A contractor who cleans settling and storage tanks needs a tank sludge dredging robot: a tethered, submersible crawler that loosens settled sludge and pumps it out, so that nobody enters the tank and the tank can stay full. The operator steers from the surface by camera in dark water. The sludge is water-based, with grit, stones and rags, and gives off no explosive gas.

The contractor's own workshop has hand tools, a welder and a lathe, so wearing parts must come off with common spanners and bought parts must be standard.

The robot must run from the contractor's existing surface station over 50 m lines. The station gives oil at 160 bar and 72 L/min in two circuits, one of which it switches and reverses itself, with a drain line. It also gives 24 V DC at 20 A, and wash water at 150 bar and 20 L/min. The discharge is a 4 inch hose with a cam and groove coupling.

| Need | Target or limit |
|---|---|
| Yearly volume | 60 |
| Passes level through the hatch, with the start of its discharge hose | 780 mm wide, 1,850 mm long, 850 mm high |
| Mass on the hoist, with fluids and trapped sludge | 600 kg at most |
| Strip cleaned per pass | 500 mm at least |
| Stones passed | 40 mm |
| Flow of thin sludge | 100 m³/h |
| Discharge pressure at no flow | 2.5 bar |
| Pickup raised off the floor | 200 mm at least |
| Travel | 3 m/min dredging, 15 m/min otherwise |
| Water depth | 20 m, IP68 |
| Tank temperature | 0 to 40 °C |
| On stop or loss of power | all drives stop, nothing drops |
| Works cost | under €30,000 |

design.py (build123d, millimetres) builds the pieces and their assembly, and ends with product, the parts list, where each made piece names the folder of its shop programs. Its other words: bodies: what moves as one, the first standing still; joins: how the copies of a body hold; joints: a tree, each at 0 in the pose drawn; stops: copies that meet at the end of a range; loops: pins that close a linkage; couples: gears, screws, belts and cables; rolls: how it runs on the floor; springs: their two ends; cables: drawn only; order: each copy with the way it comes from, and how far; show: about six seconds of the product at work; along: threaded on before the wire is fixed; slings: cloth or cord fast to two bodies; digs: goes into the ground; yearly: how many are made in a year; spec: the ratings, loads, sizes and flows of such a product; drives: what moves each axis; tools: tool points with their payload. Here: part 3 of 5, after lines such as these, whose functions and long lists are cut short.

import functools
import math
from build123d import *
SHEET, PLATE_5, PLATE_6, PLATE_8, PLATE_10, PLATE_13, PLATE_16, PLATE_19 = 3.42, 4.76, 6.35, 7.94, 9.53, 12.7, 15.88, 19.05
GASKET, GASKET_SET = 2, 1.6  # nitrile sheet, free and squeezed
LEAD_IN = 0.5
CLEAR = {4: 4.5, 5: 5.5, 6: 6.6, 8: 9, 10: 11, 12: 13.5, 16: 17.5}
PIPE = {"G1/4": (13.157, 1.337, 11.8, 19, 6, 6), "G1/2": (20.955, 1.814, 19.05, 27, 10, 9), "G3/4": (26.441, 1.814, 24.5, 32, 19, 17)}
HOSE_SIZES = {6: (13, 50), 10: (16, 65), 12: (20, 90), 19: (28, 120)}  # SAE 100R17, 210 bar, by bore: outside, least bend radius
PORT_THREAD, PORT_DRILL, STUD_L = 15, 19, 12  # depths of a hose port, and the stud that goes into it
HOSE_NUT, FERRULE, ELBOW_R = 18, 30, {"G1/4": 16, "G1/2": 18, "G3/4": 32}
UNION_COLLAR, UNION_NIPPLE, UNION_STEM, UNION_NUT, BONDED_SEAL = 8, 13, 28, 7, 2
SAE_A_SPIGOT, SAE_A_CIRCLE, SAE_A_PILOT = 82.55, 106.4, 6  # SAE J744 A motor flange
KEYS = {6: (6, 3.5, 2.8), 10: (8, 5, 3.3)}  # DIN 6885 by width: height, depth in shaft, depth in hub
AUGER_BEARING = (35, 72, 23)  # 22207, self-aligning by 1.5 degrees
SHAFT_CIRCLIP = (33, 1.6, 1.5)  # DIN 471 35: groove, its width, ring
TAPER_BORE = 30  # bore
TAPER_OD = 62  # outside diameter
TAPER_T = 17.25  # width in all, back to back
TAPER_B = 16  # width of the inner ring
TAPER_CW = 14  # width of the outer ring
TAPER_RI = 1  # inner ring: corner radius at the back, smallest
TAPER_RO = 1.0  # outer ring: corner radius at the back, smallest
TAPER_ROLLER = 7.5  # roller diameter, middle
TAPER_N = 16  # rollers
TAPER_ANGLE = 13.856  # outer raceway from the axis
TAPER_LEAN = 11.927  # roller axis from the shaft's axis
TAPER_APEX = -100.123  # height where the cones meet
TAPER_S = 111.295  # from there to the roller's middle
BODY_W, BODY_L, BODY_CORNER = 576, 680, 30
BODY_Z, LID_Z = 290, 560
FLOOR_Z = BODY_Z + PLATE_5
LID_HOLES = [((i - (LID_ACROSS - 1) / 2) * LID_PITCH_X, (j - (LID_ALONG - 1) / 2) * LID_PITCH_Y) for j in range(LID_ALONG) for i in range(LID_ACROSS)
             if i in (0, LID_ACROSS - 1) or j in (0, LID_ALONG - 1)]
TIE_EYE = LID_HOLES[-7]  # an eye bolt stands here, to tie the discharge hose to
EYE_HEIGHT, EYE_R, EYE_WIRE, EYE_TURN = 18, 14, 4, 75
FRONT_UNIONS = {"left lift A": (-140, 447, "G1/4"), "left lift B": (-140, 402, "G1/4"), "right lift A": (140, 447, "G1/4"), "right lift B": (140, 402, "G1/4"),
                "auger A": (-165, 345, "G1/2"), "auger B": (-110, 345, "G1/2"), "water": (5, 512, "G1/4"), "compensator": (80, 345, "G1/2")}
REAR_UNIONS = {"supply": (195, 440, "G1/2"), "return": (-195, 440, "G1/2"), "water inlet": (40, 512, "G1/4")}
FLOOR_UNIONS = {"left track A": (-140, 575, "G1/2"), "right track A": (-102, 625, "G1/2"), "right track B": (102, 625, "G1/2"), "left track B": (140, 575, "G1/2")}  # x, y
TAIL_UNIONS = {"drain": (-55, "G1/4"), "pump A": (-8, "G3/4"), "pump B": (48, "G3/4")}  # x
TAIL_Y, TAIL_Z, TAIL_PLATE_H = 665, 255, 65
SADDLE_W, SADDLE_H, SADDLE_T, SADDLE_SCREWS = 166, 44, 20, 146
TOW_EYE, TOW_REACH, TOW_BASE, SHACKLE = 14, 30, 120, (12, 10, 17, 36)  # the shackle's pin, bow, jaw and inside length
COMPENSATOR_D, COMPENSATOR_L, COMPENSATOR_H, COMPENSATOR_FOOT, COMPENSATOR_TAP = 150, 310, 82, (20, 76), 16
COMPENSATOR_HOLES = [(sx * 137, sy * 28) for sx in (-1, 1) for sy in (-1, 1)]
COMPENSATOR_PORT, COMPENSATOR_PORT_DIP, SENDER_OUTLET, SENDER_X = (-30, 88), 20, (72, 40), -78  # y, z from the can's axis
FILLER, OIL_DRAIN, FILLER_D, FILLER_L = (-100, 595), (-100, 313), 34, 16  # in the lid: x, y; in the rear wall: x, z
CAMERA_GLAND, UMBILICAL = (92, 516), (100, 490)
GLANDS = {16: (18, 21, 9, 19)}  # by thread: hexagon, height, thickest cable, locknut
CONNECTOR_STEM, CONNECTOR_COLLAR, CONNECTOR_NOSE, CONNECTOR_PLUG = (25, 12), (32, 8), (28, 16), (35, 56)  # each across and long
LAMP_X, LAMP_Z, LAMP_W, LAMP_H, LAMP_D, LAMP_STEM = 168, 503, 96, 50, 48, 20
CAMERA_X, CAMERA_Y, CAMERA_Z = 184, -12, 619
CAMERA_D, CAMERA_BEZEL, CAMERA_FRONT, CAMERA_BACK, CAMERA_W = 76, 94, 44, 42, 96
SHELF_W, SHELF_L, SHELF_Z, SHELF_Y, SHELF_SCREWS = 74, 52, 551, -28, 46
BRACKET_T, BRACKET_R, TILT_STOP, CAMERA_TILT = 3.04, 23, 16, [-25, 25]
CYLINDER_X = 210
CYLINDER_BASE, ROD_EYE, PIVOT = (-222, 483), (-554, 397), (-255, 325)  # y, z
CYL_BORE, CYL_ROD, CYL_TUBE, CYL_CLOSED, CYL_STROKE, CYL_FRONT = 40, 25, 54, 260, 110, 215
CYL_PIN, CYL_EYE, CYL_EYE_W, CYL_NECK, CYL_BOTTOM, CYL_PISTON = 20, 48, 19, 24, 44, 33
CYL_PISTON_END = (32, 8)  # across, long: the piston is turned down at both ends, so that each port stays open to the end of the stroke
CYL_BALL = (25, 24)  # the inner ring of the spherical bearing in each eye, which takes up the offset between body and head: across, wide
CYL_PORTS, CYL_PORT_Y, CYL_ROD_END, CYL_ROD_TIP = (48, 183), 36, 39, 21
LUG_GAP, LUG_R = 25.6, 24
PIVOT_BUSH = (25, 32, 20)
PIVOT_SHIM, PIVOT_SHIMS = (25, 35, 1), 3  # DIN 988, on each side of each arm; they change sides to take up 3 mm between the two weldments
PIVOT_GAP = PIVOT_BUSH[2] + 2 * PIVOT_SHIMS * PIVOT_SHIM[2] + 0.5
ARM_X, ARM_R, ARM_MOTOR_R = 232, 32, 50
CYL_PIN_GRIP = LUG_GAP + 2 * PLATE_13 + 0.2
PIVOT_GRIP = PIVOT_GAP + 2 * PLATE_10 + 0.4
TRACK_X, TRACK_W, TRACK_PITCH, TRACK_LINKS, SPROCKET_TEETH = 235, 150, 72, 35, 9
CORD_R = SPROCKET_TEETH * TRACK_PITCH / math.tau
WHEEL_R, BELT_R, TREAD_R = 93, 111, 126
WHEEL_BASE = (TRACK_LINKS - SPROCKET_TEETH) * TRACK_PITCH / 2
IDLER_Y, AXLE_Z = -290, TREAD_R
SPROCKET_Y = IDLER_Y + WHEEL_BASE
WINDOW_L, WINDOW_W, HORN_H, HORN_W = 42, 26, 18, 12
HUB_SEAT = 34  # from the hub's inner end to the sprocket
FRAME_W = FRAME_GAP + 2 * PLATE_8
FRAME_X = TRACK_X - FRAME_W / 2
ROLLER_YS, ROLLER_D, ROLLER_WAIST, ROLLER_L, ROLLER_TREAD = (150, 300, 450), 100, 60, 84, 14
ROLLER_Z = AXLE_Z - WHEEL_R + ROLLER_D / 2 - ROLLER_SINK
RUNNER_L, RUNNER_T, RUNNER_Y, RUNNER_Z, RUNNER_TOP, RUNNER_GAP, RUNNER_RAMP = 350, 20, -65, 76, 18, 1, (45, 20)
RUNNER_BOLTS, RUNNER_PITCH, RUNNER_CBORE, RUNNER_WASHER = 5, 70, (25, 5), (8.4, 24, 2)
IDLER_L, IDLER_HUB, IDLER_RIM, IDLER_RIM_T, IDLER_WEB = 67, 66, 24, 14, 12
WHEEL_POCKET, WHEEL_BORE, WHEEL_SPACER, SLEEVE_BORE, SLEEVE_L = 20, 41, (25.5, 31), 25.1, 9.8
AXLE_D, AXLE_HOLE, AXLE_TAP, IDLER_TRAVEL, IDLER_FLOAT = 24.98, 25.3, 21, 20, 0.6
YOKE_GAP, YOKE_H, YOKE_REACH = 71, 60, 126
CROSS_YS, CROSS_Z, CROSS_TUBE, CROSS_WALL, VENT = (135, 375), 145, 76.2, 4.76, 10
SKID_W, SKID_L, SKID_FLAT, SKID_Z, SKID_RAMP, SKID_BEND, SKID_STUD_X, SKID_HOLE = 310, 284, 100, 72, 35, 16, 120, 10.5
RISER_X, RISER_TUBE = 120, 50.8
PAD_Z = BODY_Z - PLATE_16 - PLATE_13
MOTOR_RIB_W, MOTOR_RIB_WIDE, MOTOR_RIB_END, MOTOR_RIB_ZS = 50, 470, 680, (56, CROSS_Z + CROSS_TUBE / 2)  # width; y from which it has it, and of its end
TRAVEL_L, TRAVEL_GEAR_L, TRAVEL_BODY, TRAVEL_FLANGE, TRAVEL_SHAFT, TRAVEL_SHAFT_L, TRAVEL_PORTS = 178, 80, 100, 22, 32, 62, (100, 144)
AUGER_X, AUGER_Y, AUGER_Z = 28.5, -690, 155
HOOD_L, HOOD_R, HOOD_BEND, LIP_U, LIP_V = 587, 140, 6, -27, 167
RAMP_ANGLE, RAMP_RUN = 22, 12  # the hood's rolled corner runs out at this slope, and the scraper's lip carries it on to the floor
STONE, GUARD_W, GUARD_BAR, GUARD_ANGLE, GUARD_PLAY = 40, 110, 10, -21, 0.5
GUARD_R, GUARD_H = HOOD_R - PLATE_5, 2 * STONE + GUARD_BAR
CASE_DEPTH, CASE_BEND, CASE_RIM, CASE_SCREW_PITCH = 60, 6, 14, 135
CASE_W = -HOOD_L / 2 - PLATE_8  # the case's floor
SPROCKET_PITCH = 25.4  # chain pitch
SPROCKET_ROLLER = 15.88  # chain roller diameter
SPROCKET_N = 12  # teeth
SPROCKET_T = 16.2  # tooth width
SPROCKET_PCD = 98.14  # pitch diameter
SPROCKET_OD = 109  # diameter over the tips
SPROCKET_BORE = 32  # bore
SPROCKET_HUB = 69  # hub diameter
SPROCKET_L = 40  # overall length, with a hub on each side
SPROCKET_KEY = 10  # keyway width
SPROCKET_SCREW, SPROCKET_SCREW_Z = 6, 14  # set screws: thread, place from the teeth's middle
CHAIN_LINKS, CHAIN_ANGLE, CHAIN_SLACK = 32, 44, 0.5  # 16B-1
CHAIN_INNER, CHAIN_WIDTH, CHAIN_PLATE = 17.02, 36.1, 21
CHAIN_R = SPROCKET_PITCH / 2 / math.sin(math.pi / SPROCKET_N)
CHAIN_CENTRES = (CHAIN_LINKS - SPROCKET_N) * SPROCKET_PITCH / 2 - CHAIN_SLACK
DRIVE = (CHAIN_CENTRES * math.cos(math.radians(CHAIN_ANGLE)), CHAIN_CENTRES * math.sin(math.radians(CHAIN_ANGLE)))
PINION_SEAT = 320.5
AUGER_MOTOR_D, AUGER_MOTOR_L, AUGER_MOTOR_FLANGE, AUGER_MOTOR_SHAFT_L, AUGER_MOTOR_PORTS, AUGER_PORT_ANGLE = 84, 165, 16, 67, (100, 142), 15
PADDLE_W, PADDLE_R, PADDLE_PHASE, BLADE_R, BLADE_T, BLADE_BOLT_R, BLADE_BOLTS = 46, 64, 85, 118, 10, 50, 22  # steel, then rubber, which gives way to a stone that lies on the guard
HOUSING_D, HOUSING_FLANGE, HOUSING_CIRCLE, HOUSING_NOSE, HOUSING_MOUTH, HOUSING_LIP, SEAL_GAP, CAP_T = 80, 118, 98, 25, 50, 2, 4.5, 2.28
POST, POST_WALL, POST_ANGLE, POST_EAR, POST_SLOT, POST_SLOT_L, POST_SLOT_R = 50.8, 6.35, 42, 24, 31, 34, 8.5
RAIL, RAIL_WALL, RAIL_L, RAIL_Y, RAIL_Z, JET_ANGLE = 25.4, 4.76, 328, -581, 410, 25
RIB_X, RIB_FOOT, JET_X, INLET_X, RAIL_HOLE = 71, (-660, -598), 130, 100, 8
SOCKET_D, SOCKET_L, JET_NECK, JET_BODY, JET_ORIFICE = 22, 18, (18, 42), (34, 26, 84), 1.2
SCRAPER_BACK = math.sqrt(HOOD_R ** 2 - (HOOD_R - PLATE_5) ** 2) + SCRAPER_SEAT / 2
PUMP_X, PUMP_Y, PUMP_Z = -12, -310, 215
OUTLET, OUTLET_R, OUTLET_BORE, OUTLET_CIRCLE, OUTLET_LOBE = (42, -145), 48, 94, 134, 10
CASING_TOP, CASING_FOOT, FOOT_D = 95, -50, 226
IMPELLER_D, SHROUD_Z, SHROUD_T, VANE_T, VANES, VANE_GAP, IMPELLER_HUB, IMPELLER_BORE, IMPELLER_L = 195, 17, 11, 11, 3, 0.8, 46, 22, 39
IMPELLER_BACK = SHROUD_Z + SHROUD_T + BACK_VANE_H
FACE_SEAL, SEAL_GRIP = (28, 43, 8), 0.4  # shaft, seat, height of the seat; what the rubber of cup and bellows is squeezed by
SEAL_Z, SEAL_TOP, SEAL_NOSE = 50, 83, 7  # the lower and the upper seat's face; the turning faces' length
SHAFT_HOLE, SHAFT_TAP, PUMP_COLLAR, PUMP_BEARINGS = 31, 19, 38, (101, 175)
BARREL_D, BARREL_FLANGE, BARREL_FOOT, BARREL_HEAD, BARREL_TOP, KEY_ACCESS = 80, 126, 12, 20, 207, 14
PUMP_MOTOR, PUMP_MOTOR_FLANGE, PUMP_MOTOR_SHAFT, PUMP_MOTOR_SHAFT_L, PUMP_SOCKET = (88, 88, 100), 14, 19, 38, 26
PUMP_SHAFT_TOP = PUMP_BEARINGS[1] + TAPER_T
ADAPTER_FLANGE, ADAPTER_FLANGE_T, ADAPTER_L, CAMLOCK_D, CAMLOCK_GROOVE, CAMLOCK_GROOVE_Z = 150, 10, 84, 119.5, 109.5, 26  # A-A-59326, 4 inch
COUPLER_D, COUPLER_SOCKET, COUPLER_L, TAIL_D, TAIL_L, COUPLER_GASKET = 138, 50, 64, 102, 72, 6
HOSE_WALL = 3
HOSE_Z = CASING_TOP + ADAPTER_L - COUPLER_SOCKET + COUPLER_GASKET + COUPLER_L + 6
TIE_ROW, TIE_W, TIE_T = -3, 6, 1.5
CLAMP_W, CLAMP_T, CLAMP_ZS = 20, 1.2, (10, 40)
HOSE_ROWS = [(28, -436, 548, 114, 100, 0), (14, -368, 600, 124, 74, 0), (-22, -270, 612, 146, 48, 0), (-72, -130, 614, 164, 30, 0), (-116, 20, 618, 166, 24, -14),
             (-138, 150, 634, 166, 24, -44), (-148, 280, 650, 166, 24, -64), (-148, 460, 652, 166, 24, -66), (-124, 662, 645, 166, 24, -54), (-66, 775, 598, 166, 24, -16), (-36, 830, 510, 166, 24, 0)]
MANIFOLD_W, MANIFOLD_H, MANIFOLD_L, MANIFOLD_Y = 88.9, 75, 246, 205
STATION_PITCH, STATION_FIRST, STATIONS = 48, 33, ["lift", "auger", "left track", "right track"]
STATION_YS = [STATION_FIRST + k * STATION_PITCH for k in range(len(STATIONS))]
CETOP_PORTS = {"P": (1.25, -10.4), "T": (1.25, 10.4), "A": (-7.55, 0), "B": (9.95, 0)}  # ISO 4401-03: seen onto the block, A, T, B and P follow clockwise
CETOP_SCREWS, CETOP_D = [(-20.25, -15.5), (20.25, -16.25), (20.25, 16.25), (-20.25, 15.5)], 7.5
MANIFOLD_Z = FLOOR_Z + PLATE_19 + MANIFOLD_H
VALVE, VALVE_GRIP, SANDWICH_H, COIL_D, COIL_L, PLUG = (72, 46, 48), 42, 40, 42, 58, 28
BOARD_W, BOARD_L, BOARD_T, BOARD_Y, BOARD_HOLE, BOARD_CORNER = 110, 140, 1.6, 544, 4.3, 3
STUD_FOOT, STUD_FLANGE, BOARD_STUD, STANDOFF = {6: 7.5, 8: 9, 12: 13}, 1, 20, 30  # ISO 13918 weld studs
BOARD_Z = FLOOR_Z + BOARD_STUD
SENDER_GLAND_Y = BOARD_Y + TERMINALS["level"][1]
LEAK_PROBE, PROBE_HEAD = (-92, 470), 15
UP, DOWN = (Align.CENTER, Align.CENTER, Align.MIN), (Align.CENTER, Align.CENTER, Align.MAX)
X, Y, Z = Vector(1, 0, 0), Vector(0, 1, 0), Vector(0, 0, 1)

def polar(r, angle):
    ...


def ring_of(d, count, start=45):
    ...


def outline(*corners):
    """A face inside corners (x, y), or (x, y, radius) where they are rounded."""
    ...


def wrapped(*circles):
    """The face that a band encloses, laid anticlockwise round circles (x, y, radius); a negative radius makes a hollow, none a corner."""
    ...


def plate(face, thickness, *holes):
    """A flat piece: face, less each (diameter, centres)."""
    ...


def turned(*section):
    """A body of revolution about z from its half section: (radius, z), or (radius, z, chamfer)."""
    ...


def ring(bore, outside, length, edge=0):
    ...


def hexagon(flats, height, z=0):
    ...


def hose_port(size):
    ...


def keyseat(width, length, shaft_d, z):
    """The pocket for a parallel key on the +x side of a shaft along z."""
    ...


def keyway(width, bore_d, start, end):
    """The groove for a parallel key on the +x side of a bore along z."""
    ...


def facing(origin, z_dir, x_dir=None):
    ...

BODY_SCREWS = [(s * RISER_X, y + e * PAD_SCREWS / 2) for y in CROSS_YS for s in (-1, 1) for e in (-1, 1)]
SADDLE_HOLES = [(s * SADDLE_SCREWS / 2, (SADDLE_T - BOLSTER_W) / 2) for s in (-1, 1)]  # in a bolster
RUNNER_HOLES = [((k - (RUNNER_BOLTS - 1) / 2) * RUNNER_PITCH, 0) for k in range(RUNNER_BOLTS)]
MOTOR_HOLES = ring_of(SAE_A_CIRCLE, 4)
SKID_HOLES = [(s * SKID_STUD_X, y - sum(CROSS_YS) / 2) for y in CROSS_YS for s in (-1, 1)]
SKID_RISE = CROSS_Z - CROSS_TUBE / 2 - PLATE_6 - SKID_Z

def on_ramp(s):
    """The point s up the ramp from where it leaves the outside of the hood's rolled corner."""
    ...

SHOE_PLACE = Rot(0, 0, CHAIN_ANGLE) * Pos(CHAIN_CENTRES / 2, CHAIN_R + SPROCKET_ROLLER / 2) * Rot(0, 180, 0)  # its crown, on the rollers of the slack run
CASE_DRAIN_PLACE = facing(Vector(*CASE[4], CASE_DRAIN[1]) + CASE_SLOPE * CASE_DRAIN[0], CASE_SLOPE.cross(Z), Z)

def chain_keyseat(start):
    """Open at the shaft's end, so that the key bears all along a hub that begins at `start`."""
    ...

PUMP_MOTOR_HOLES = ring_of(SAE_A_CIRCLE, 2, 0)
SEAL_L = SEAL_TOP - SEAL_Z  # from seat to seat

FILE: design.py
def outer_ring(size):
    """With the balls or rollers."""
    race, edge, r, w = (size[0] + 0.32 * (size[1] - size[0])) / 2 + 0.05, size[1] / 2 - 0.16 * (size[1] - size[0]), size[1] / 2, size[2]
    return turned((race, 0.3), (edge, 0.3), (edge, 0), (r, 0), (r, w), (edge, w), (edge, w - 0.3), (race, w - 0.3))


def make_taper_outer_ring():
    slope = math.tan(math.radians(TAPER_ANGLE))
    with BuildPart() as ring:
        Cylinder(TAPER_OD / 2, TAPER_CW, align=(Align.CENTER, Align.CENTER, Align.MIN))
        fillet(ring.edges().filter_by(GeomType.CIRCLE).sort_by(Axis.Z)[0], TAPER_RO)
        Cone(0.04 - TAPER_APEX * slope, 0.04 + (TAPER_CW - TAPER_APEX) * slope, TAPER_CW, align=(Align.CENTER, Align.CENTER, Align.MIN), mode=Mode.SUBTRACT)
    return ring.part


def make_taper_inner_ring():
    half = math.radians(TAPER_ANGLE - TAPER_LEAN)  # the roller's own taper
    slope = math.tan(math.radians(TAPER_LEAN) - half)
    long = 0.68 * TAPER_B
    low, high = TAPER_T - 0.87 * TAPER_B, TAPER_T - 0.19 * TAPER_B  # the raceway lies between two ribs
    r_low, r_high = (low - TAPER_APEX) * slope + 0.05, (high - TAPER_APEX) * slope + 0.05
    cage = (TAPER_BORE + TAPER_OD) / 4 + 0.2 * TAPER_ROLLER
    flare = 0.41 * TAPER_B * math.tan(math.radians(TAPER_LEAN))
    with BuildPart() as ring:
        with Locations((0, 0, (low + high) / 2)):
            Cone(cage - flare, cage + flare, 0.82 * TAPER_B)
            Cone(cage - flare - 0.12 * TAPER_ROLLER, cage + flare - 0.12 * TAPER_ROLLER, 0.82 * TAPER_B, mode=Mode.SUBTRACT)
        with Locations(*[Rot(0, 0, 360 * k / TAPER_N) * Pos(0, 0, TAPER_APEX) * Rot(0, TAPER_LEAN, 0) * Pos(0, 0, TAPER_S) for k in range(TAPER_N)]):
            Cone((TAPER_S - long / 2) * math.tan(half), (TAPER_S + long / 2) * math.tan(half), long)
        with BuildSketch(Plane.XZ):
            Polygon((TAPER_BORE / 2, TAPER_T - TAPER_B), (r_low + 0.12 * TAPER_ROLLER, TAPER_T - TAPER_B), (r_low + 0.12 * TAPER_ROLLER, low), (r_low, low), (r_high, high),
                    (r_high + 0.35 * TAPER_ROLLER, high), (r_high + 0.35 * TAPER_ROLLER, TAPER_T), (TAPER_BORE / 2, TAPER_T), align=None)
        revolve(axis=Axis.Z)
        fillet(ring.edges().filter_by(GeomType.CIRCLE).group_by(Axis.Z)[-1].sort_by(SortBy.RADIUS)[0], TAPER_RI)
    return ring.part


def lip_seal(size):
    r, out, w = size[0] / 2, size[1] / 2, size[2]
    return turned((r + 1.5, 0), (out, 0, LEAD_IN), (out, w, LEAD_IN), (out - 2.2, w), (out - 2.2, 2), (r + 2.2, 2), (r + 2.2, w - 0.4), (r + 1.6, w - 0.4), (r, 0.72 * w), (r + 1.4, 2), (r, 0.7), (r, 0.3))


def o_ring(inside, cord):
    with BuildPart() as piece:
        Torus((inside + cord) / 2, cord / 2)
    return piece.part


def make_circlip():
    with BuildPart() as clip:
        with BuildSketch():
            Circle(TAPER_OD / 2 + 1.5)
            Circle(TAPER_OD / 2 - 4, mode=Mode.SUBTRACT)
            Rectangle(8, TAPER_OD, align=(Align.CENTER, Align.MAX), mode=Mode.SUBTRACT)
        extrude(amount=2)
    return clip.part


def make_shaft_circlip():
    with BuildPart() as clip:
        with BuildSketch():
            Circle(SHAFT_CIRCLIP[0] / 2 + 3.5)
            Circle(SHAFT_CIRCLIP[0] / 2, mode=Mode.SUBTRACT)
            Rectangle(4.2, AUGER_BEARING[0], align=(Align.CENTER, Align.MAX), mode=Mode.SUBTRACT)
        extrude(amount=SHAFT_CIRCLIP[2])
    return clip.part


def make_seal_seat():
    return ring(FACE_SEAL[0] + 2, FACE_SEAL[1] + SEAL_GRIP, FACE_SEAL[2], LEAD_IN)


def make_seal_head():
    """The two turning faces of the double seal, on their bellows and spring."""
    r = (FACE_SEAL[0] - SEAL_GRIP) / 2
    half = [(r, 1), (r + 2, 1), (r + 2, 0), (r + 5, 0), (r + 5, SEAL_NOSE), (r + 8, SEAL_NOSE), (r + 8, SEAL_NOSE + 5), (r + 6, SEAL_NOSE + 5)]
    return turned(*half, *[(radius, SEAL_L - z) for radius, z in half[::-1]])


# ================================================================ bought: hose fittings, along +z from the face that they seat on
def hose_end(size, male, elbow=False, hose_bore=None):
    """A crimped hose end with a male stud or a swivel nut; an elbow turns toward +x."""
    d, _, _, flats, usual, way = PIPE[size]
    hose = HOSE_SIZES[hose_bore or usual][0]
    with BuildPart() as end:
        add(hexagon(flats, HOSE_NUT))
        if male:
            Cylinder(d / 2, STUD_L, align=DOWN)
        else:
            Cylinder(d / 2, STUD_L, align=UP, mode=Mode.SUBTRACT)
        if elbow:
            with BuildSketch(Plane.XY.offset(HOSE_NUT)):
                Circle(hose / 2 - 1)
                Circle(way / 2, mode=Mode.SUBTRACT)
            revolve(axis=Axis((ELBOW_R[size], 0, HOSE_NUT), Y), revolution_arc=90)
        with Locations(hose_tip(size, elbow) * Pos(0, 0, -FERRULE)):
            add(turned((way / 2, 0), (hose / 2 + 2.5, 0, 1.5), (hose / 2 + 2.5, FERRULE), (hose / 2 + 0.2, FERRULE), (hose / 2 + 0.2, FERRULE - 6), (way / 2, FERRULE - 6)))
        with Locations((0, 0, HOSE_NUT)):
            Cylinder(way / 2, HOSE_NUT + STUD_L, align=DOWN, mode=Mode.SUBTRACT)
    return end.part


def hose_tip(size, elbow):
    return facing((ELBOW_R[size] + FERRULE, 0, HOSE_NUT + ELBOW_R[size]), X, Y) if elbow else Pos(0, 0, HOSE_NUT + FERRULE)


TEE_TIPS = [Pos(0, s * 11, HOSE_NUT + 16 + FERRULE) for s in (-1, 1)]


def make_twin_hose_end():
    """A G1/2 swivel nut that feeds two DN6 hoses."""
    d, _, _, flats, _, way = PIPE["G1/2"]
    hose, small = HOSE_SIZES[6][0], PIPE["G1/4"][5]
    with BuildPart() as end:
        add(hexagon(flats, HOSE_NUT))
        Cylinder(d / 2, STUD_L, align=UP, mode=Mode.SUBTRACT)
        with Locations((0, 0, HOSE_NUT)):
            Box(20, 42, 16, align=UP)
            Cylinder(way / 2, HOSE_NUT + STUD_L, align=DOWN, mode=Mode.SUBTRACT)
        with Locations(*TEE_TIPS):
            Cylinder(hose / 2 + 2.5, FERRULE, align=DOWN)
            Cylinder(hose / 2 + 0.2, 6, align=DOWN, mode=Mode.SUBTRACT)
            Cylinder(small / 2, FERRULE + 10, align=DOWN, mode=Mode.SUBTRACT)
        with Locations((0, 0, HOSE_NUT)):
            Box(small, 28, 8, align=UP, mode=Mode.SUBTRACT)
    return end.part


def nipple(size, stem, flats):
    """A stem below a hexagon, and a plain nipple for a swivel nut above it."""
    d, way = PIPE[size][0], PIPE[size][5]
    with BuildPart() as union:
        add(hexagon(flats, UNION_COLLAR))
        with Locations((0, 0, -stem)):
            Cylinder(d / 2, stem + UNION_COLLAR + UNION_NIPPLE, align=UP)
            Cylinder(way / 2, stem + UNION_COLLAR + UNION_NIPPLE, align=UP, mode=Mode.SUBTRACT)
    return union.part


def bulkhead_union(size):
    return nipple(size, UNION_STEM, PIPE[size][3] + 3)


def port_adaptor(size):
    return nipple(size, STUD_L, PIPE[size][3])


def bonded_seal(size):
    return ring(PIPE[size][0] + 0.6, PIPE[size][3] + 2, BONDED_SEAL)


COMPENSATOR_PORT_PLACE = facing((FRONT_UNIONS["compensator"][0], *COMPENSATOR_PORT), (0, *polar(-1, COMPENSATOR_PORT_DIP)), X)
SENDER_PLACE = facing((SENDER_X, *SENDER_OUTLET), Y)

def make_compensator():
    """A rolling diaphragm and its spring in a vented can that lies along x on two feet."""
    r, half = COMPENSATOR_D / 2, COMPENSATOR_L / 2
    with BuildPart() as can:
        with Locations(facing((0, 0, 0), X)):
            add(turned((0, -half), (r, -half, 6), (r, half, 6), (0, half)))
            with Locations(*[(x, y, -half) for x, y in ring_of(1.2 * r, 6)]):
                Cylinder(10, 8, mode=Mode.SUBTRACT)
        with Locations(*[(x, 0) for x, _ in COMPENSATOR_HOLES[::2]]):
            Box(*COMPENSATOR_FOOT, COMPENSATOR_H, align=DOWN)
        with Locations(*[(x, y, -COMPENSATOR_H) for x, y in COMPENSATOR_HOLES]):
            Cylinder(3, COMPENSATOR_TAP, align=UP, mode=Mode.SUBTRACT)
        with Locations(SENDER_PLACE):
            Cylinder(8, 20, align=DOWN)
        with Locations(COMPENSATOR_PORT_PLACE):
            with Locations((0, -10, 0)):
                Box(34, 54, 34, align=DOWN)
            add(hose_port("G1/2"), mode=Mode.SUBTRACT)
    return can.part


def cable_gland(m):
    flats, height, cable, _ = GLANDS[m]
    with BuildPart() as gland:
        add([hexagon(flats, 0.25 * height), hexagon(flats, 0.35 * height, 0.3 * height)])
        add(turned((0, -12), (m / 2, -12, 0.7), (m / 2, height, 2.5), (0, height)))
        Cylinder(cable / 2, 3 * height, mode=Mode.SUBTRACT)
    return gland.part


def make_umbilical_socket():
    (stem, behind), (nose, ahead), collar = CONNECTOR_STEM, CONNECTOR_NOSE, CONNECTOR_COLLAR[1]
    with BuildPart() as receptacle:
        add(hexagon(*CONNECTOR_COLLAR))
        add(turned((0, -behind), (stem / 2, -behind, 0.7), (stem / 2, collar), (nose / 2, collar), (nose / 2, collar + ahead, 0.7), (0, collar + ahead)))
    return receptacle.part


def make_umbilical_plug():
    """With its locking sleeve, moulded onto the cable."""
    (d, length), (nose, ahead) = CONNECTOR_PLUG, CONNECTOR_NOSE
    return turned((0, ahead), (nose / 2, ahead), (nose / 2, 1), (d / 2, 1, 1), (d / 2, length / 2, 2), (12, length / 2), (8, length), (0, length))


# ================================================================ bought: track, motors, cylinders, chain
def on_track(s):
    """The place on the track's cords s along from the top of the sprocket, with x along it and y outward."""
    turn, s = math.pi * CORD_R, s % (TRACK_LINKS * TRACK_PITCH)
    ends = Pos(-WHEEL_BASE, 0) * Rot(0, 0, 180) if s >= turn + WHEEL_BASE else Pos()
    s %= turn + WHEEL_BASE
    return ends * Rot(0, 0, -math.degrees(min(s, turn) / CORD_R)) * Pos(max(s - turn, 0), CORD_R)


def make_track():
    """About the sprocket's axis, with the idler toward -x."""
    inside, outside, tread = WHEEL_R - CORD_R, BELT_R - CORD_R, TREAD_R - CORD_R
    loop = lambda r: Pos(-WHEEL_BASE / 2, 0) * SlotCenterToCenter(WHEEL_BASE, 2 * r)
    band, envelope = loop(BELT_R) - loop(WHEEL_R), loop(TREAD_R)
    lug = outline((-16, outside - 3), (16, outside - 3), (10, tread + 1), (-10, tread + 1))
    horn = outline((-13, inside + 2), (-6, inside - HORN_H), (6, inside - HORN_H), (13, inside + 2))
    links = lambda phase: [on_track((k + phase) * TRACK_PITCH) for k in range(TRACK_LINKS)]
    with BuildPart() as track:
        extrude(band, amount=TRACK_W / 2, both=True)
        for s, phase in ((1, 0.25), (-1, 0.75)):
            with BuildSketch(Plane.XY.offset(s * (WINDOW_W / 2 + 1))):
                with Locations(*links(phase)):
                    add(lug)
                add(envelope, mode=Mode.INTERSECT)
            extrude(amount=s * (TRACK_W - WINDOW_W - 2) / 2)
            with BuildSketch(Plane.XY.offset(s * (WINDOW_W / 2 + 1))):
                with Locations(*links(0.5)):
                    add(horn)
            extrude(amount=s * HORN_W)
        with Locations(*links(0)):
            Box(WINDOW_L, 36, WINDOW_W, mode=Mode.SUBTRACT)
    return track.part


TRAVEL_PORT_PLACES = [facing((-TRAVEL_BODY / 2 - 4, 0, -z), -X) for z in TRAVEL_PORTS]


def make_travel_motor():
    """A planetary gearbox behind its flange, and a short orbital motor behind that; the shaft points along +z."""
    with BuildPart() as motor:
        with BuildSketch():
            RectangleRounded(TRAVEL_BODY + 4, TRAVEL_BODY + 4, 14)
        extrude(amount=-TRAVEL_FLANGE)
        Cylinder(SAE_A_SPIGOT / 2, SAE_A_PILOT, align=UP)
        Cylinder(42, TRAVEL_L, align=DOWN)
        Cylinder(TRAVEL_BODY / 2, TRAVEL_GEAR_L, align=DOWN)
        with Locations((0, 0, -sum(TRAVEL_PORTS) / 2)):
            Box(TRAVEL_BODY / 2 + 4, 44, 80, align=(Align.MAX, Align.CENTER, Align.CENTER))
        with Locations(*TRAVEL_PORT_PLACES):
            add(hose_port("G1/2"), mode=Mode.SUBTRACT)
        with Locations(*MOTOR_HOLES):
            Cylinder(6, TRAVEL_FLANGE, align=DOWN, mode=Mode.SUBTRACT)
        Cylinder(20.05, 2 * 50, mode=Mode.SUBTRACT)
    return motor.part


HUB_START = TRACK_X - PLATE_19 / 2 - HUB_SEAT - FRAME_X  # the shaft's shoulder, from the motor's flange


def make_travel_shaft():
    r = TRAVEL_SHAFT / 2 - 0.01
    with BuildPart() as shaft:
        add(turned((0, -49.9), (20, -49.9), (20, HUB_START), (r, HUB_START), (r, TRAVEL_SHAFT_L, 1), (0, TRAVEL_SHAFT_L)))
        add(keyseat(10, 50, TRAVEL_SHAFT, HUB_START + 27), mode=Mode.SUBTRACT)
        with Locations((0, 0, TRAVEL_SHAFT_L)):
            Cylinder(5, 22, align=DOWN, mode=Mode.SUBTRACT)
    return shaft.part


def oval_flange(thickness, hole):
    """The two-bolt SAE A flange below z = 0, with its spigot above."""
    with BuildPart() as flange:
        with Locations((0, 0, -thickness)):
            add(plate(wrapped((SAE_A_CIRCLE / 2, 0, 13), (0, 0, 47), (-SAE_A_CIRCLE / 2, 0, 13), (0, 0, 47)), thickness, (hole, ring_of(SAE_A_CIRCLE, 2, 0))))
        Cylinder(SAE_A_SPIGOT / 2, SAE_A_PILOT, align=UP)
    return flange.part


AUGER_PORT_PLACES = [Rot(0, 0, -AUGER_PORT_ANGLE) * facing((AUGER_MOTOR_D / 2 + 4, 0, -z), X) for z in AUGER_MOTOR_PORTS]


def make_auger_motor():
    r = AUGER_MOTOR_D / 2
    with BuildPart() as motor:
        add(oval_flange(AUGER_MOTOR_FLANGE, CLEAR[12]))
        add(turned((0, 0), (r - 2, 0), (r - 2, -75), (r, -75), (r, -AUGER_MOTOR_L, 4), (0, -AUGER_MOTOR_L)))
        with Locations(*AUGER_PORT_PLACES):
            Cylinder(17, 14, align=DOWN)
            add(hose_port("G1/2"), mode=Mode.SUBTRACT)
        Cylinder(17.55, 2 * 40, mode=Mode.SUBTRACT)
    return motor.part


def make_auger_motor_shaft():
    r = SPROCKET_BORE / 2 - 0.01
    with BuildPart() as shaft:
        add(turned((0, -39.9), (17.5, -39.9), (17.5, 8), (r, 8), (r, AUGER_MOTOR_SHAFT_L, 1), (0, AUGER_MOTOR_SHAFT_L)))
        add(chain_keyseat(PINION_SEAT - HOOD_L / 2), mode=Mode.SUBTRACT)
    return shaft.part


PUMP_PORT_PLACES = {"pump A": (facing((-23, -PUMP_MOTOR[1] / 2, -68), -Y, Z), "G3/4"), "pump B": (facing((23, -PUMP_MOTOR[1] / 2, -68), -Y, Z), "G3/4"),
                    "drain": (facing((-PUMP_MOTOR[0] / 2, 14, -75), -X, 2 * Z - Y), "G1/4")}


def make_pump_motor():
    with BuildPart() as motor:
        add(oval_flange(PUMP_MOTOR_FLANGE, CLEAR[10]))
        with BuildSketch(Plane.XY.offset(-PUMP_MOTOR_FLANGE)):
            RectangleRounded(*PUMP_MOTOR[:2], 7)
        extrude(amount=PUMP_MOTOR_FLANGE - PUMP_MOTOR[2])
        chamfer(motor.faces().sort_by(Axis.Z)[0].edges(), 4)
        for place, size in PUMP_PORT_PLACES.values():
            with Locations(place):
                add(hose_port(size), mode=Mode.SUBTRACT)
        add(turned((0, -30), (16.05, -30), (16.05, -12), (11.05, -12), (11.05, 8), (0, 8)), mode=Mode.SUBTRACT)
    return motor.part


PUMP_KEY_Z = PUMP_MOTOR_SHAFT_L - 11.5


def make_pump_motor_shaft():
    r = PUMP_MOTOR_SHAFT / 2 - 0.02
    with BuildPart() as shaft:
        add(turned((0, -29.95), (16, -29.95), (16, -12.05), (11, -12.05), (11, 8), (r, 8), (r, PUMP_MOTOR_SHAFT_L, 1), (0, PUMP_MOTOR_SHAFT_L)))
        add(keyseat(6, 20, PUMP_MOTOR_SHAFT, PUMP_KEY_Z), mode=Mode.SUBTRACT)
    return shaft.part


CYL_PORT_PLACES = [facing((0, CYL_PORT_Y, z), Y, -Z) for z in CYL_PORTS]


def cylinder_eye(neck):
    """An eye about y at the origin, on a neck along z."""
    with BuildPart() as eye:
        Cylinder(CYL_EYE / 2, CYL_EYE_W, rotation=(90, 0, 0))
        with Locations((0, 0, neck / 2)):
            Box(0.7 * CYL_EYE, CYL_EYE_W, abs(neck))
        Cylinder(CYL_BALL[0] / 2, CYL_BALL[1], rotation=(90, 0, 0))  # the spherical bearing is drawn in one with its eye
        Cylinder(CYL_PIN / 2, CYL_BALL[1], rotation=(90, 0, 0), mode=Mode.SUBTRACT)
    return eye.part


def make_cylinder_barrel():
    """Along +z from its base pin."""
    r, gland, rod = CYL_TUBE / 2, CYL_BOTTOM + CYL_PISTON + CYL_STROKE, CYL_ROD / 2 + 0.05
    with BuildPart() as barrel:
        add(turned((0, CYL_NECK + 2), (r, CYL_NECK + 2, 4), (r, CYL_FRONT, 2), (rod, CYL_FRONT), (rod, gland), (CYL_BORE / 2, gland), (CYL_BORE / 2, CYL_BOTTOM), (0, CYL_BOTTOM)))
        add(cylinder_eye(CYL_NECK + 3))
        with Locations(*CYL_PORT_PLACES):
            Cylinder(11, 14, align=DOWN)
            Cylinder(PIPE["G1/4"][0] / 2, STUD_L + 2, align=DOWN, mode=Mode.SUBTRACT)
            Cylinder(3, 18, align=DOWN, mode=Mode.SUBTRACT)
    return barrel.part


def make_cylinder_rod():
    """Along -z from the pin of its eye."""
    tail, land, end, step = CYL_BOTTOM - CYL_CLOSED, CYL_BORE / 2 - 0.05, CYL_PISTON_END[0] / 2, CYL_PISTON_END[1]
    front = tail + CYL_PISTON
    return turned((0, tail), (end, tail), (end, tail + step), (land, tail + step), (land, front - step), (end, front - step), (end, front),
                  (CYL_ROD / 2, front), (CYL_ROD / 2, -CYL_ROD_END), (8, -CYL_ROD_END), (8, -CYL_ROD_TIP), (0, -CYL_ROD_TIP))


def make_rod_eye():
    with BuildPart() as eye:
        add(cylinder_eye(-CYL_NECK))
        with Locations((0, 0, -CYL_ROD_END)):
            Cylinder(CYL_ROD / 2 - 0.1, CYL_ROD_END - CYL_NECK, align=UP)
            Cylinder(8, CYL_ROD_END - CYL_ROD_TIP + 2, align=UP, mode=Mode.SUBTRACT)
    return eye.part


def make_sprocket_sprocket():
    seat, flank = 0.505 * SPROCKET_ROLLER, 0.12 * SPROCKET_ROLLER * (SPROCKET_N + 2)  # radii of a roller's seat and of the tooth's flank
    t = math.radians(70 - 45 / SPROCKET_N)  # half the angle that the seat spans
    side = 0.13 * SPROCKET_PITCH  # the teeth narrow to the tips by this on each face
    root = SPROCKET_OD / 2 - 0.5 * SPROCKET_PITCH
    p = SPROCKET_PCD / 2
    end = (p - seat * math.cos(t), seat * math.sin(t))  # where seat and flank meet
    mid, (fx, fy) = p - seat, (p - (seat + flank) * math.cos(t), (seat + flank) * math.sin(t))  # seat's floor; flank's centre
    far = math.hypot(fx, fy)
    r = min(SPROCKET_OD / 2 + 0.3, far + 0.98 * flank)
    turn = math.atan2(fy, fx) - math.acos((far ** 2 + r ** 2 - flank ** 2) / (2 * far * r))
    tip = (r * math.cos(turn), r * math.sin(turn))  # where the flank leaves the tips' circle
    a = (math.atan2(end[1] - fy, end[0] - fx) + math.atan2(tip[1] - fy, tip[0] - fx)) / 2
    on = (fx + flank * math.cos(a), fy + flank * math.sin(a))
    half = [(0, SPROCKET_L / 2), (SPROCKET_HUB / 2, SPROCKET_L / 2), (SPROCKET_HUB / 2, SPROCKET_T / 2), (root, SPROCKET_T / 2), (SPROCKET_OD / 2, SPROCKET_T / 2 - side)]
    with BuildPart() as sprocket:
        add(turned(*[(radius, -z) for radius, z in half], *half[::-1]))
        with BuildSketch(mode=Mode.PRIVATE) as gap:
            with BuildLine():  # between two teeth
                ThreePointArc(end, (mid, 0), (end[0], -end[1]))
                ThreePointArc((end[0], -end[1]), (on[0], -on[1]), (tip[0], -tip[1]))
                Polyline((tip[0], -tip[1]), (r + 1, -tip[1]), (r + 1, tip[1]), tip)
                ThreePointArc(tip, on, end)
            make_face()
        with BuildSketch(Plane.XY.offset(-SPROCKET_T / 2)):
            with PolarLocations(0, SPROCKET_N):
                add(gap.sketch)
        extrude(amount=SPROCKET_T, mode=Mode.SUBTRACT)
        Cylinder(SPROCKET_BORE / 2, 3 * SPROCKET_L, mode=Mode.SUBTRACT)
        add(keyway(SPROCKET_KEY, SPROCKET_BORE, -SPROCKET_L, SPROCKET_L), mode=Mode.SUBTRACT)
        with Locations(*[facing((0, 0, SPROCKET_SCREW_Z), way) for way in (X, Y)]):
            Cylinder(SPROCKET_SCREW / 2, SPROCKET_HUB / 2 + 1, align=UP, mode=Mode.SUBTRACT)  # set screws, one on the key
    return sprocket.part


def make_chain():
    """Round one sprocket at the origin and one along +x."""
    run = (CHAIN_LINKS - SPROCKET_N) / 2

    def roller(k):
        ends = Pos(CHAIN_CENTRES, 0) * Rot(0, 0, 180) if k >= CHAIN_LINKS / 2 else Pos()
        k %= CHAIN_LINKS / 2
        return (ends * Pos(min(k / run, 1) * CHAIN_CENTRES, 0) * Rot(0, 0, -max(k - run, 0) * 360 / SPROCKET_N) * Pos(0, CHAIN_R)).position

    with BuildPart() as chain:
        with BuildSketch(Plane.XY.offset(CHAIN_INNER / 2)):
            with Locations((CHAIN_CENTRES / 2, 0)):
                SlotCenterToCenter(CHAIN_CENTRES, 2 * CHAIN_R + CHAIN_PLATE)
                SlotCenterToCenter(CHAIN_CENTRES, 2 * CHAIN_R - CHAIN_PLATE, mode=Mode.SUBTRACT)
        extrude(amount=(CHAIN_WIDTH - CHAIN_INNER) / 2)
        mirror(about=Plane.XY)
        with Locations(*[roller(k) for k in range(CHAIN_LINKS)]):
            Cylinder(SPROCKET_ROLLER / 2, CHAIN_INNER)
    return chain.part


# ================================================================ bought: valves, sensors, camera, lamps, jets, discharge
def cetop_block(height, grip):
    with BuildPart() as block:
        Box(*VALVE[:2], height, align=UP)
        with Locations(*[(x, y, height) for x, y in CETOP_SCREWS]):
            Cylinder(CLEAR[5] / 2, height, align=DOWN, mode=Mode.SUBTRACT)
            if grip < height:
                Cylinder(4.75, height - grip, align=DOWN, mode=Mode.SUBTRACT)
        with Locations(*CETOP_PORTS.values()):
            Cylinder(CETOP_D / 2, height if grip == height else height / 2, align=UP, mode=Mode.SUBTRACT)
    return block.part


PLUG_X, PLUG_Z = VALVE[0] / 2 + 22, VALVE[2] / 2 + COIL_D / 2 + PLUG / 2 - 4


def make_valve():
    with BuildPart() as valve:
        add(cetop_block(VALVE[2], VALVE_GRIP))
        for s in (-1, 1):
            with Locations(facing((s * VALVE[0] / 2, 0, VALVE[2] / 2), X * s)):
                Cylinder(COIL_D / 2, COIL_L, align=UP)
                Cylinder(13, COIL_L + 12, align=UP)
            with Locations((s * PLUG_X, 0, PLUG_Z)):
                Box(PLUG, PLUG, PLUG)  # EN 175301-803 plug
    return valve.part


def sandwich_valve(*ends):
    """With a cartridge at each of its `ends`."""
    with BuildPart() as valve:
        add(cetop_block(SANDWICH_H, SANDWICH_H))
        with Locations(*[facing((s * VALVE[0] / 2, 0, SANDWICH_H / 2), X * s) for s in ends]):
            add(hexagon(24, 22))
    return valve.part


def make_holding_valve():
    return sandwich_valve(-1, 1)


def make_flow_compensator():
    return sandwich_valve(1)


SENSOR_H = 58


def make_pressure_sensor():
    with BuildPart() as sensor:
        add(hexagon(19, 9))
        add(turned((0, -STUD_L), (PIPE["G1/4"][0] / 2, -STUD_L, 1), (PIPE["G1/4"][0] / 2, 0), (9, 0), (9, SENSOR_H - 14), (6, SENSOR_H - 14), (6, SENSOR_H), (0, SENSOR_H)))
    return sensor.part


def make_leak_probe():
    with BuildPart() as probe:
        Box(2 * PROBE_HEAD + 12, 16, 6, align=UP)
        with Locations((PROBE_HEAD, 0, 0)):
            Box(12, 16, 14, align=UP)
        Cylinder(CLEAR[6] / 2, 6, align=UP, mode=Mode.SUBTRACT)
        Cylinder(STUD_FOOT[6] / 2 + 1, 2 * STUD_FLANGE, align=UP, mode=Mode.SUBTRACT)
    return probe.part


CAMERA_TAPS = [(m, facing((s * CAMERA_W / 2, y, 0), X * s)) for m, y in ((8, 0), (5, -TILT_STOP)) for s in (-1, 1)]  # pivots, and stops that run in the bracket's slots


def make_camera():
    """Looks along +z; it tilts about x."""
    r, bezel = CAMERA_D / 2, CAMERA_BEZEL / 2
    with BuildPart() as camera:
        add(turned((0, -CAMERA_BACK), (r, -CAMERA_BACK, 5), (r, CAMERA_FRONT - 18), (bezel, CAMERA_FRONT - 18, 2), (bezel, CAMERA_FRONT, 3), (31, CAMERA_FRONT), (31, CAMERA_FRONT - 5), (0, CAMERA_FRONT - 5)))
        Cylinder(TILT_STOP + 5, CAMERA_W, rotation=(0, 90, 0))
        for m, place in CAMERA_TAPS:
            with Locations(place):
                Cylinder(m / 2, 12, align=DOWN, mode=Mode.SUBTRACT)
    return camera.part


CAMERA_LEDS = ring_of(44, 6, 0)


def make_camera_window():
    with BuildPart() as window:
        Cylinder(31, 3, align=UP)
        add(turned((0, 3), (12, 3), (12, 5, 1), (0, 5)))
        with Locations(*CAMERA_LEDS):
            Cylinder(4.5, 3, align=UP, mode=Mode.SUBTRACT)
    return window.part


def make_lamp():
    """A through-hull flood lamp: its lead passes through the stem."""
    with BuildPart() as lamp:
        with BuildSketch():
            RectangleRounded(LAMP_W, LAMP_H, 8)
        extrude(amount=LAMP_D)
        with BuildSketch(Plane.XY.offset(LAMP_D)):
            RectangleRounded(LAMP_W - 10, LAMP_H - 10, 5)
        extrude(amount=-4, mode=Mode.SUBTRACT)
        Cylinder(LAMP_STEM / 2, 18, align=DOWN)
    return lamp.part


def make_jet_coupling():
    d, length = JET_NECK
    with BuildPart() as coupling:
        add(hexagon(d - 1, 10))
        add(turned((2.5, -STUD_L), (PIPE["G1/4"][0] / 2, -STUD_L, 1), (PIPE["G1/4"][0] / 2, 0), (d / 2 - 1, 0), (d / 2 - 1, 16), (d / 2 + 1, 16, 1), (d / 2 + 1, length, 1), (PIPE["G1/4"][0] / 2, length),
                   (PIPE["G1/4"][0] / 2, length + 10, 1), (2.5, length + 10)))
        Cylinder(2.5, 10, align=UP, mode=Mode.SUBTRACT)
    return coupling.part


def make_jet_nozzle():
    large, small, length = JET_BODY
    return turned((PIPE["G1/4"][0] / 2, 0), (large / 2, 0, 3), (large / 2, 0.4 * length), (small / 2, length, 2), (5, length), (JET_ORIFICE / 2, length - 6), (JET_ORIFICE / 2, length - 10), (PIPE["G1/4"][0] / 2, length - 20))


CAM_Z, CAM_HALF, CAM_W = COUPLER_SOCKET - COUPLER_GASKET - CAMLOCK_GROOVE_Z, 8.95, 14


def make_cam_arm():
    """Shut, on the +x side of its coupler."""
    r, nose = COUPLER_D / 2, CAMLOCK_GROOVE / 2 + 0.1
    with BuildPart() as arm:
        with BuildSketch(Plane.XZ):
            add(outline((nose, CAM_Z - CAM_HALF, 4), (r + 15, CAM_Z - CAM_HALF, 8), (r + 13, COUPLER_L - 6), (r + 3, COUPLER_L + 40, 2), (r - 3, COUPLER_L + 38, 2),
                        (r + 4, COUPLER_L - 6), (r + 4, CAM_Z + CAM_HALF), (nose, CAM_Z + CAM_HALF, 4)))
        extrude(amount=CAM_W / 2, both=True)
    return arm.part


def make_cam_coupler():
    """The female half, from its mouth up, with a hose tail."""
    r, socket, tail = COUPLER_D / 2, CAMLOCK_D / 2 + 0.3, TAIL_D / 2
    with BuildPart() as coupler:
        add(turned((socket, 0, 1), (r + 3, 0, 2), (r + 3, 7), (r, 10), (r, COUPLER_L, 8), (tail, COUPLER_L), (tail, COUPLER_L + TAIL_L, 2), (OUTLET_BORE / 2, COUPLER_L + TAIL_L), (OUTLET_BORE / 2, COUPLER_SOCKET), (socket, COUPLER_SOCKET)))
        with Locations(*[(s * (r + 4), 0, CAM_Z + 4) for s in (-1, 1)]):
            Box(16, 30, 22)
        with Locations(*[(s * r, 0, CAM_Z) for s in (-1, 1)]):
            Box(40, CAM_W, 2 * CAM_HALF, mode=Mode.SUBTRACT)
        with Locations(*[(s * (r + 14), 0, CAM_Z + 10) for s in (-1, 1)]):
            Box(20, CAM_W, 20, mode=Mode.SUBTRACT)
    return coupler.part


def make_hose_clamp():
    r = TAIL_D / 2 + HOSE_WALL
    with BuildPart() as clamp:
        add(ring(2 * r, 2 * (r + CLAMP_T), CLAMP_W))
        with Locations(*[(r + 7, s * 14, 0) for s in (-1, 1)]):
            Cylinder(7.5, CLAMP_W, align=UP)
        with Locations(facing((r + 8, -26, CLAMP_W / 2), Y)):
            Cylinder(4, 56, align=UP)
            add(hexagon(13, 5.3))
    return clamp.part


HOSE_FOOT, CUFF_L, CUFF_CLAMPED, CUFF_D = Vector(PUMP_X + OUTLET[0], PUMP_Y + OUTLET[1], PUMP_Z + HOSE_Z), TAIL_L - 2, CLAMP_ZS[1] + CLAMP_W + 1, TAIL_D + 2 * HOSE_WALL


def hose_sections():
    """Plane, width and thickness of each, from the top of the cuff on."""
    rows = [(0, 0, CUFF_L, CUFF_D, CUFF_D, 0)] + [(*(Vector(*row[:3]) - HOSE_FOOT), *row[3:]) for row in HOSE_ROWS]
    path = [Vector(*row[:3]) for row in rows]
    ways = [Z] + [((b - a).normalized() + (c - b).normalized()).normalized() for a, b, c in zip(path, path[1:], path[2:])] + [(path[-1] - path[-2]).normalized()]
    return [(Plane(at, (X - way * way.dot(X)).rotate(Axis((0, 0, 0), way), twist), way), width, thick) for at, way, (*_, width, thick, twist) in zip(path, ways, rows)]


def make_hose_tie():
    """A strap round the flat hose and through the eye bolt, in the plane of the hose's section."""
    plane, width, thick = hose_sections()[TIE_ROW]
    eye = plane.to_local_coords(Vector(TIE_EYE[0], BODY_L / 2 + TIE_EYE[1], LID_Z + EYE_HEIGHT + EYE_R) - HOSE_FOOT)
    loop = lambda more: wrapped(((thick - width) / 2, 0, thick / 2 + more), ((width - thick) / 2, 0, thick / 2 + more), (eye.X, eye.Y, EYE_WIRE + 0.9 + more))
    with BuildPart() as strap:
        with BuildSketch(Plane.XY.offset(eye.Z)):
            add(loop(TIE_T))
            add(loop(0), mode=Mode.SUBTRACT)
        extrude(amount=TIE_W / 2, both=True)
    return strap.part


def make_discharge_hose():
    """From its clamped cuff on: round on the tail, then flat, twisted and laid back over the lid."""
    sections = hose_sections()
    steps = [(b[0].origin - a[0].origin).length for a, b in zip(sections, sections[1:])]
    corners, weights = [(1, 0), (1, 1), (0, 1), (-1, 1), (-1, 0), (-1, -1), (0, -1), (1, -1), (1, 0)], [1, math.sqrt(0.5), 1]  # an oval, in four quarters

    def skin(wall):
        ovals = [[plane.from_local_coords((u * (width / 2 - wall), v * (thick / 2 - wall), 0)) for u, v in corners] for plane, width, thick in sections]
        slopes = [[Z] * len(corners)] + [[(q - p) / (a + b) for p, q in zip(before, after)] for before, after, a, b in zip(ovals, ovals[2:], steps, steps[1:])] + [[sections[-1][0].z_dir] * len(corners)]
        patches = [Face.make_bezier_surface([[a[k], a[k] + da[k] * step / 3, b[k] - db[k] * step / 3, b[k]] for k in range(q, q + 3)], [[w] * 4 for w in weights])
                   for a, b, da, db, step in zip(ovals, ovals[1:], slopes, slopes[1:], steps) for q in (0, 2, 4, 6)]
        foot = [Edge.make_circle(CUFF_D / 2 - wall, Plane.XY.offset(CUFF_CLAMPED), start_angle=a, end_angle=a + 90) for a in range(0, 360, 90)]
        end = [Edge.make_bezier(*ovals[-1][q:q + 3], weights=weights) for q in (0, 2, 4, 6)]
        return patches + [Face.extrude(edge, Z * (CUFF_L - CUFF_CLAMPED)) for edge in foot], Wire(foot), Wire(end)

    (outside, foot, end), (inside, mouth, far_mouth) = skin(0), skin(HOSE_WALL)
    return Solid(Shell([*outside, *inside, Face(foot, [mouth]), Face(end, [far_mouth])])).fix()


# ================================================================ where each copy stands
SIDES = (-1, 1)  # left and right as seen from the front


def side(x, y, z):
    """For a piece drawn in side view, from x toward +x."""
    return facing((x, y, z), X, Y)


def side_plate(s, inner, thickness, y, z):
    """For such a piece on side s, with its inner face `inner` from the middle."""
    return side(inner if s > 0 else -inner - thickness, y, z)


def at(place, points, z=0):
    return [place * Pos(x, y, z) for x, y in points]


def lifted(places, z):
    return [place * Pos(0, 0, z) for place in places]


def spun(degrees):
    return Rot(0, 0, degrees)


FLIP = Rot(180, 0, 0)
KEY_ON = lambda d, width, z: facing((d / 2 - KEYS[width][1], 0, z), X, Z)

BODY = Pos(0, BODY_L / 2, 0)
LID_SCREWS = at(BODY, [p for p in LID_HOLES if p != TIE_EYE], LID_Z)
SHELF = Pos(CAMERA_X, SHELF_Y, SHELF_Z)
CAMERA = facing((CAMERA_X, CAMERA_Y, CAMERA_Z), -Y, X)
CAMERA_SCREWS = [CAMERA * place * Pos(0, 0, BRACKET_T) for _, place in CAMERA_TAPS]
LAMPS = [facing((s * LAMP_X, -BONDED_SEAL, LAMP_Z), -Y, X) for s in SIDES]
GLAND_16 = facing((CAMERA_GLAND[0], 0, CAMERA_GLAND[1]), -Y, X)
CONNECTOR = facing((UMBILICAL[0], BODY_L, UMBILICAL[1]), Y, X)
BOLSTERS = [Pos(0, y, BODY_Z - PLATE_16) * spun(turn) for y, turn in zip(CROSS_YS, (0, 180))]
SADDLE_YS = [(place * Pos(0, SADDLE_HOLES[0][1])).position.Y for place in BOLSTERS]
SADDLE_WASHERS = [p * FLIP for place in BOLSTERS for p in at(place, SADDLE_HOLES, -SADDLE_H)]
TOW_PIN = Pos(0, BODY_L + TOW_REACH + (TOW_EYE - SHACKLE[0]) / 2, BODY_Z + PLATE_13 / 2)

SKID = Pos(0, sum(CROSS_YS) / 2, SKID_Z)
SKID_STUDS = [place * FLIP for place in at(SKID, SKID_HOLES, SKID_RISE + PLATE_6)]
COMPENSATOR = SKID * Pos(0, 0, PLATE_6 + COMPENSATOR_H)
SENDER_GLAND = facing((SENDER_X, SENDER_GLAND_Y, BODY_Z), -Z, Y)
FILLER_BOSSES = [facing((OIL_DRAIN[0], BODY_L, OIL_DRAIN[1]), Y, X), Pos(*FILLER, LID_Z)]

WHEELS = [side(s * TRACK_X, y, ROLLER_Z) for s in SIDES for y in ROLLER_YS] + [side(s * TRACK_X, IDLER_Y, AXLE_Z) for s in SIDES]
WHEEL_NAMES = [f"{hand} roller {k + 1}" for hand in ("left", "right") for k in range(len(ROLLER_YS))] + ["left idler", "right idler"]
WHEEL_ENDS = [(wheel * end, ROLLER_L if "roller" in name else IDLER_L) for wheel, name in zip(WHEELS, WHEEL_NAMES) for end in (Pos(), FLIP)]
WHEEL_BEARINGS = [end * Pos(0, 0, length / 2 - WHEEL_POCKET) for end, length in WHEEL_ENDS]
AXLE_WASHERS = [end * Pos(0, 0, FRAME_W / 2 + IDLER_FLOAT * (length == IDLER_L)) for end, length in WHEEL_ENDS]
AXLES = [wheel if wheel.position.X > 0 else wheel * FLIP for wheel in WHEELS]  # z points outward
INNER_BOLTS, OUTER_BOLTS = (lifted([place for place in AXLE_WASHERS if (abs(place.position.X) > TRACK_X) == outer], 3) for outer in (False, True))
MOTOR_RIBS = [facing((s * FRAME_X, 0, z + PLATE_6 * (s > 0)), Z * -s, X * -s) for s in SIDES for z in MOTOR_RIB_ZS]
YOKES = [facing((s * TRACK_X, IDLER_Y + YOKE_REACH, AXLE_Z), Y, X) for s in SIDES]
TRAVELS = [facing((s * FRAME_X, SPROCKET_Y, AXLE_Z), X * s, Y) for s in SIDES]
HUBS = [facing((s * (FRAME_X + HUB_START), SPROCKET_Y, AXLE_Z), X * s, Z) for s in SIDES]
TRAVEL_SHAFTS = lifted(HUBS, -HUB_START)
RISERS = [Pos(s * RISER_X, y, CROSS_Z + CROSS_TUBE / 2) for y in CROSS_YS for s in SIDES]
BODY_WASHERS = [place * FLIP for place in at(Pos(), BODY_SCREWS, PAD_Z)]
RUNNERS = [facing((s * TRACK_X + e * FRAME_W / 2, RUNNER_Y, RUNNER_Z), X * e, Y * e) for s in SIDES for e in SIDES]
RUNNER_WASHERS = [p for place in RUNNERS for p in at(place, RUNNER_HOLES, RUNNER_T - RUNNER_CBORE[1])]

CYL_WAY = Vector(0, ROD_EYE[0] - CYLINDER_BASE[0], ROD_EYE[1] - CYLINDER_BASE[1]).normalized()
BARRELS = [facing((s * CYLINDER_X, *CYLINDER_BASE), CYL_WAY, (X * -s).cross(CYL_WAY)) for s in SIDES]
CYL_PINS = [side(s * CYLINDER_X + half, *p) for p, half in ((CYLINDER_BASE, LUG_GAP / 2 + PLATE_13), (ROD_EYE, POST / 2)) for s in SIDES]
CYL_PIN_ENDS = [place * Pos(0, 0, -CYL_PIN_GRIP) * FLIP for place in CYL_PINS]
PIVOT_PINS = [facing((s * (ARM_X + PIVOT_GAP / 2 + PLATE_10), *PIVOT), X * s, Y) for s in SIDES]
PIVOT_PIN_ENDS = [place * Pos(0, 0, -PIVOT_GRIP) * FLIP for place in PIVOT_PINS]
SHIM_PLACES = [side(s * ARM_X, *PIVOT) * end * Pos(0, 0, PIVOT_BUSH[2] / 2 + k * PIVOT_SHIM[2]) for k in range(PIVOT_SHIMS) for s in SIDES for end in (Pos(), FLIP)]

HEAD = side(AUGER_X, AUGER_Y, AUGER_Z)
CASE_FACE = HEAD * Pos(0, 0, CASE_W - CASE_DEPTH)
COVER_OUT = -GASKET_SET - PLATE_5
POST_WAY = Vector(0, *polar(1, POST_ANGLE))
RAIL_PLACE = facing((0, RAIL_Y, RAIL_Z), X, Vector(0, *polar(-1, JET_ANGLE)))
RAIL_SOCKETS = [RAIL_PLACE * facing((RAIL / 2, 0, s * JET_X), X, Z) for s in SIDES] + [RAIL_PLACE * facing((0, RAIL / 2, INLET_X), Y, -X)]

SCRAPER = HEAD * facing(on_ramp(SCRAPER_BACK), polar(1, RAMP_ANGLE - 90), -Z)
GUARD = HEAD * spun(GUARD_ANGLE) * facing((GUARD_R + PLATE_10, 0, 0), -X, Z)
DRAIN_BOSS = CASE_FACE * CASE_DRAIN_PLACE
PADDLE = HEAD * spun(PADDLE_PHASE) * Rot(-90, 0, 0) * Pos(0, 0, PLATE_10 / 2)  # its leading face
AUGER_ENDS = [HEAD * FLIP, HEAD]
HOUSINGS = lifted(AUGER_ENDS, HOOD_L / 2 - HOUSING_NOSE)
AUGER_MOTOR = HEAD * Pos(*DRIVE, -HOOD_L / 2) * FLIP
AUGER_MOTOR_STUDS = [place * FLIP for place in at(AUGER_MOTOR, PUMP_MOTOR_HOLES)]
CHAIN = HEAD * Pos(0, 0, -PINION_SEAT - SPROCKET_L / 2) * spun(CHAIN_ANGLE)
PINIONS = [CHAIN * Pos(along, 0, SPROCKET_L / 2) * FLIP * spun(turn) for along, turn in ((0, 0), (CHAIN_CENTRES, 180))]
SET_SCREWS = [place * facing(way * (SPROCKET_BORE / 2 + over + 12) + Z * (SPROCKET_L / 2 + SPROCKET_SCREW_Z), way) for place in PINIONS for way, over in ((X, KEYS[SPROCKET_KEY][0] - KEYS[SPROCKET_KEY][1]), (Y, 0))]
TENSIONER = HEAD * Pos(0, 0, CASE_W) * SHOE_PLACE

PUMP = Pos(PUMP_X, PUMP_Y, PUMP_Z)
IMPELLER_NOSE = PUMP * Pos(0, 0, IMPELLER_BACK - IMPELLER_L) * FLIP
TAPERS = [PUMP * Pos(0, 0, PUMP_BEARINGS[0]), PUMP * Pos(0, 0, PUMP_SHAFT_TOP) * FLIP]
PUMP_DRIVE = PUMP * Pos(0, 0, BARREL_TOP) * FLIP
ADAPTER = PUMP * Pos(*OUTLET, CASING_TOP + GASKET_SET)
COUPLER = ADAPTER * Pos(0, 0, ADAPTER_L + COUPLER_GASKET - COUPLER_SOCKET)
CAM_ARMS = [COUPLER * spun(10 + turn) for turn in (0, 180)]
HOSE = Pos(HOSE_FOOT)

MANIFOLD = Pos(0, MANIFOLD_Y, MANIFOLD_Z)
HELD = ["lift", "left track", "right track"]  # stations with a counterbalance valve, and a pressure compensator over it
STATION = {name: MANIFOLD * Pos(0, y, 0) for name, y in zip(STATIONS, STATION_YS)}
VALVES = {name: place * Pos(0, 0, 2 * SANDWICH_H * (name in HELD)) for name, place in STATION.items()}
BOARD = Pos(0, BOARD_Y, BOARD_Z)
PROBE = Pos(*LEAK_PROBE, FLOOR_Z) * spun(180)
COVER_Z = BOARD_T + STANDOFF

# unions: z points out of the body from the face under the collar
UNIONS = {**{name: (facing((x, -BONDED_SEAL, z), -Y, X), size) for name, (x, z, size) in FRONT_UNIONS.items()},
          **{name: (facing((x, BODY_L + BONDED_SEAL, z), Y, X), size) for name, (x, z, size) in REAR_UNIONS.items()},
          **{name: (facing((x, y, BODY_Z - BONDED_SEAL), -Z, -Y), size) for name, (x, y, size) in FLOOR_UNIONS.items()},
          **{name: (facing((x, TAIL_Y + BONDED_SEAL, TAIL_Z), Y, Z), size) for name, (x, size) in TAIL_UNIONS.items()}}
# hose ends: name -> place, thread, kind. Each hose has a swivel nut at one end at least; elbows and twin ends, which can't be turned, go on adaptors in their ports
ENDS, ADAPTORS = {}, {}
ON_CONE = Pos(0, 0, UNION_COLLAR + UNION_NIPPLE - STUD_L)
ELBOW_TURNS = {"water": -15, "compensator": -90, **dict.fromkeys(FLOOR_UNIONS, 0)}
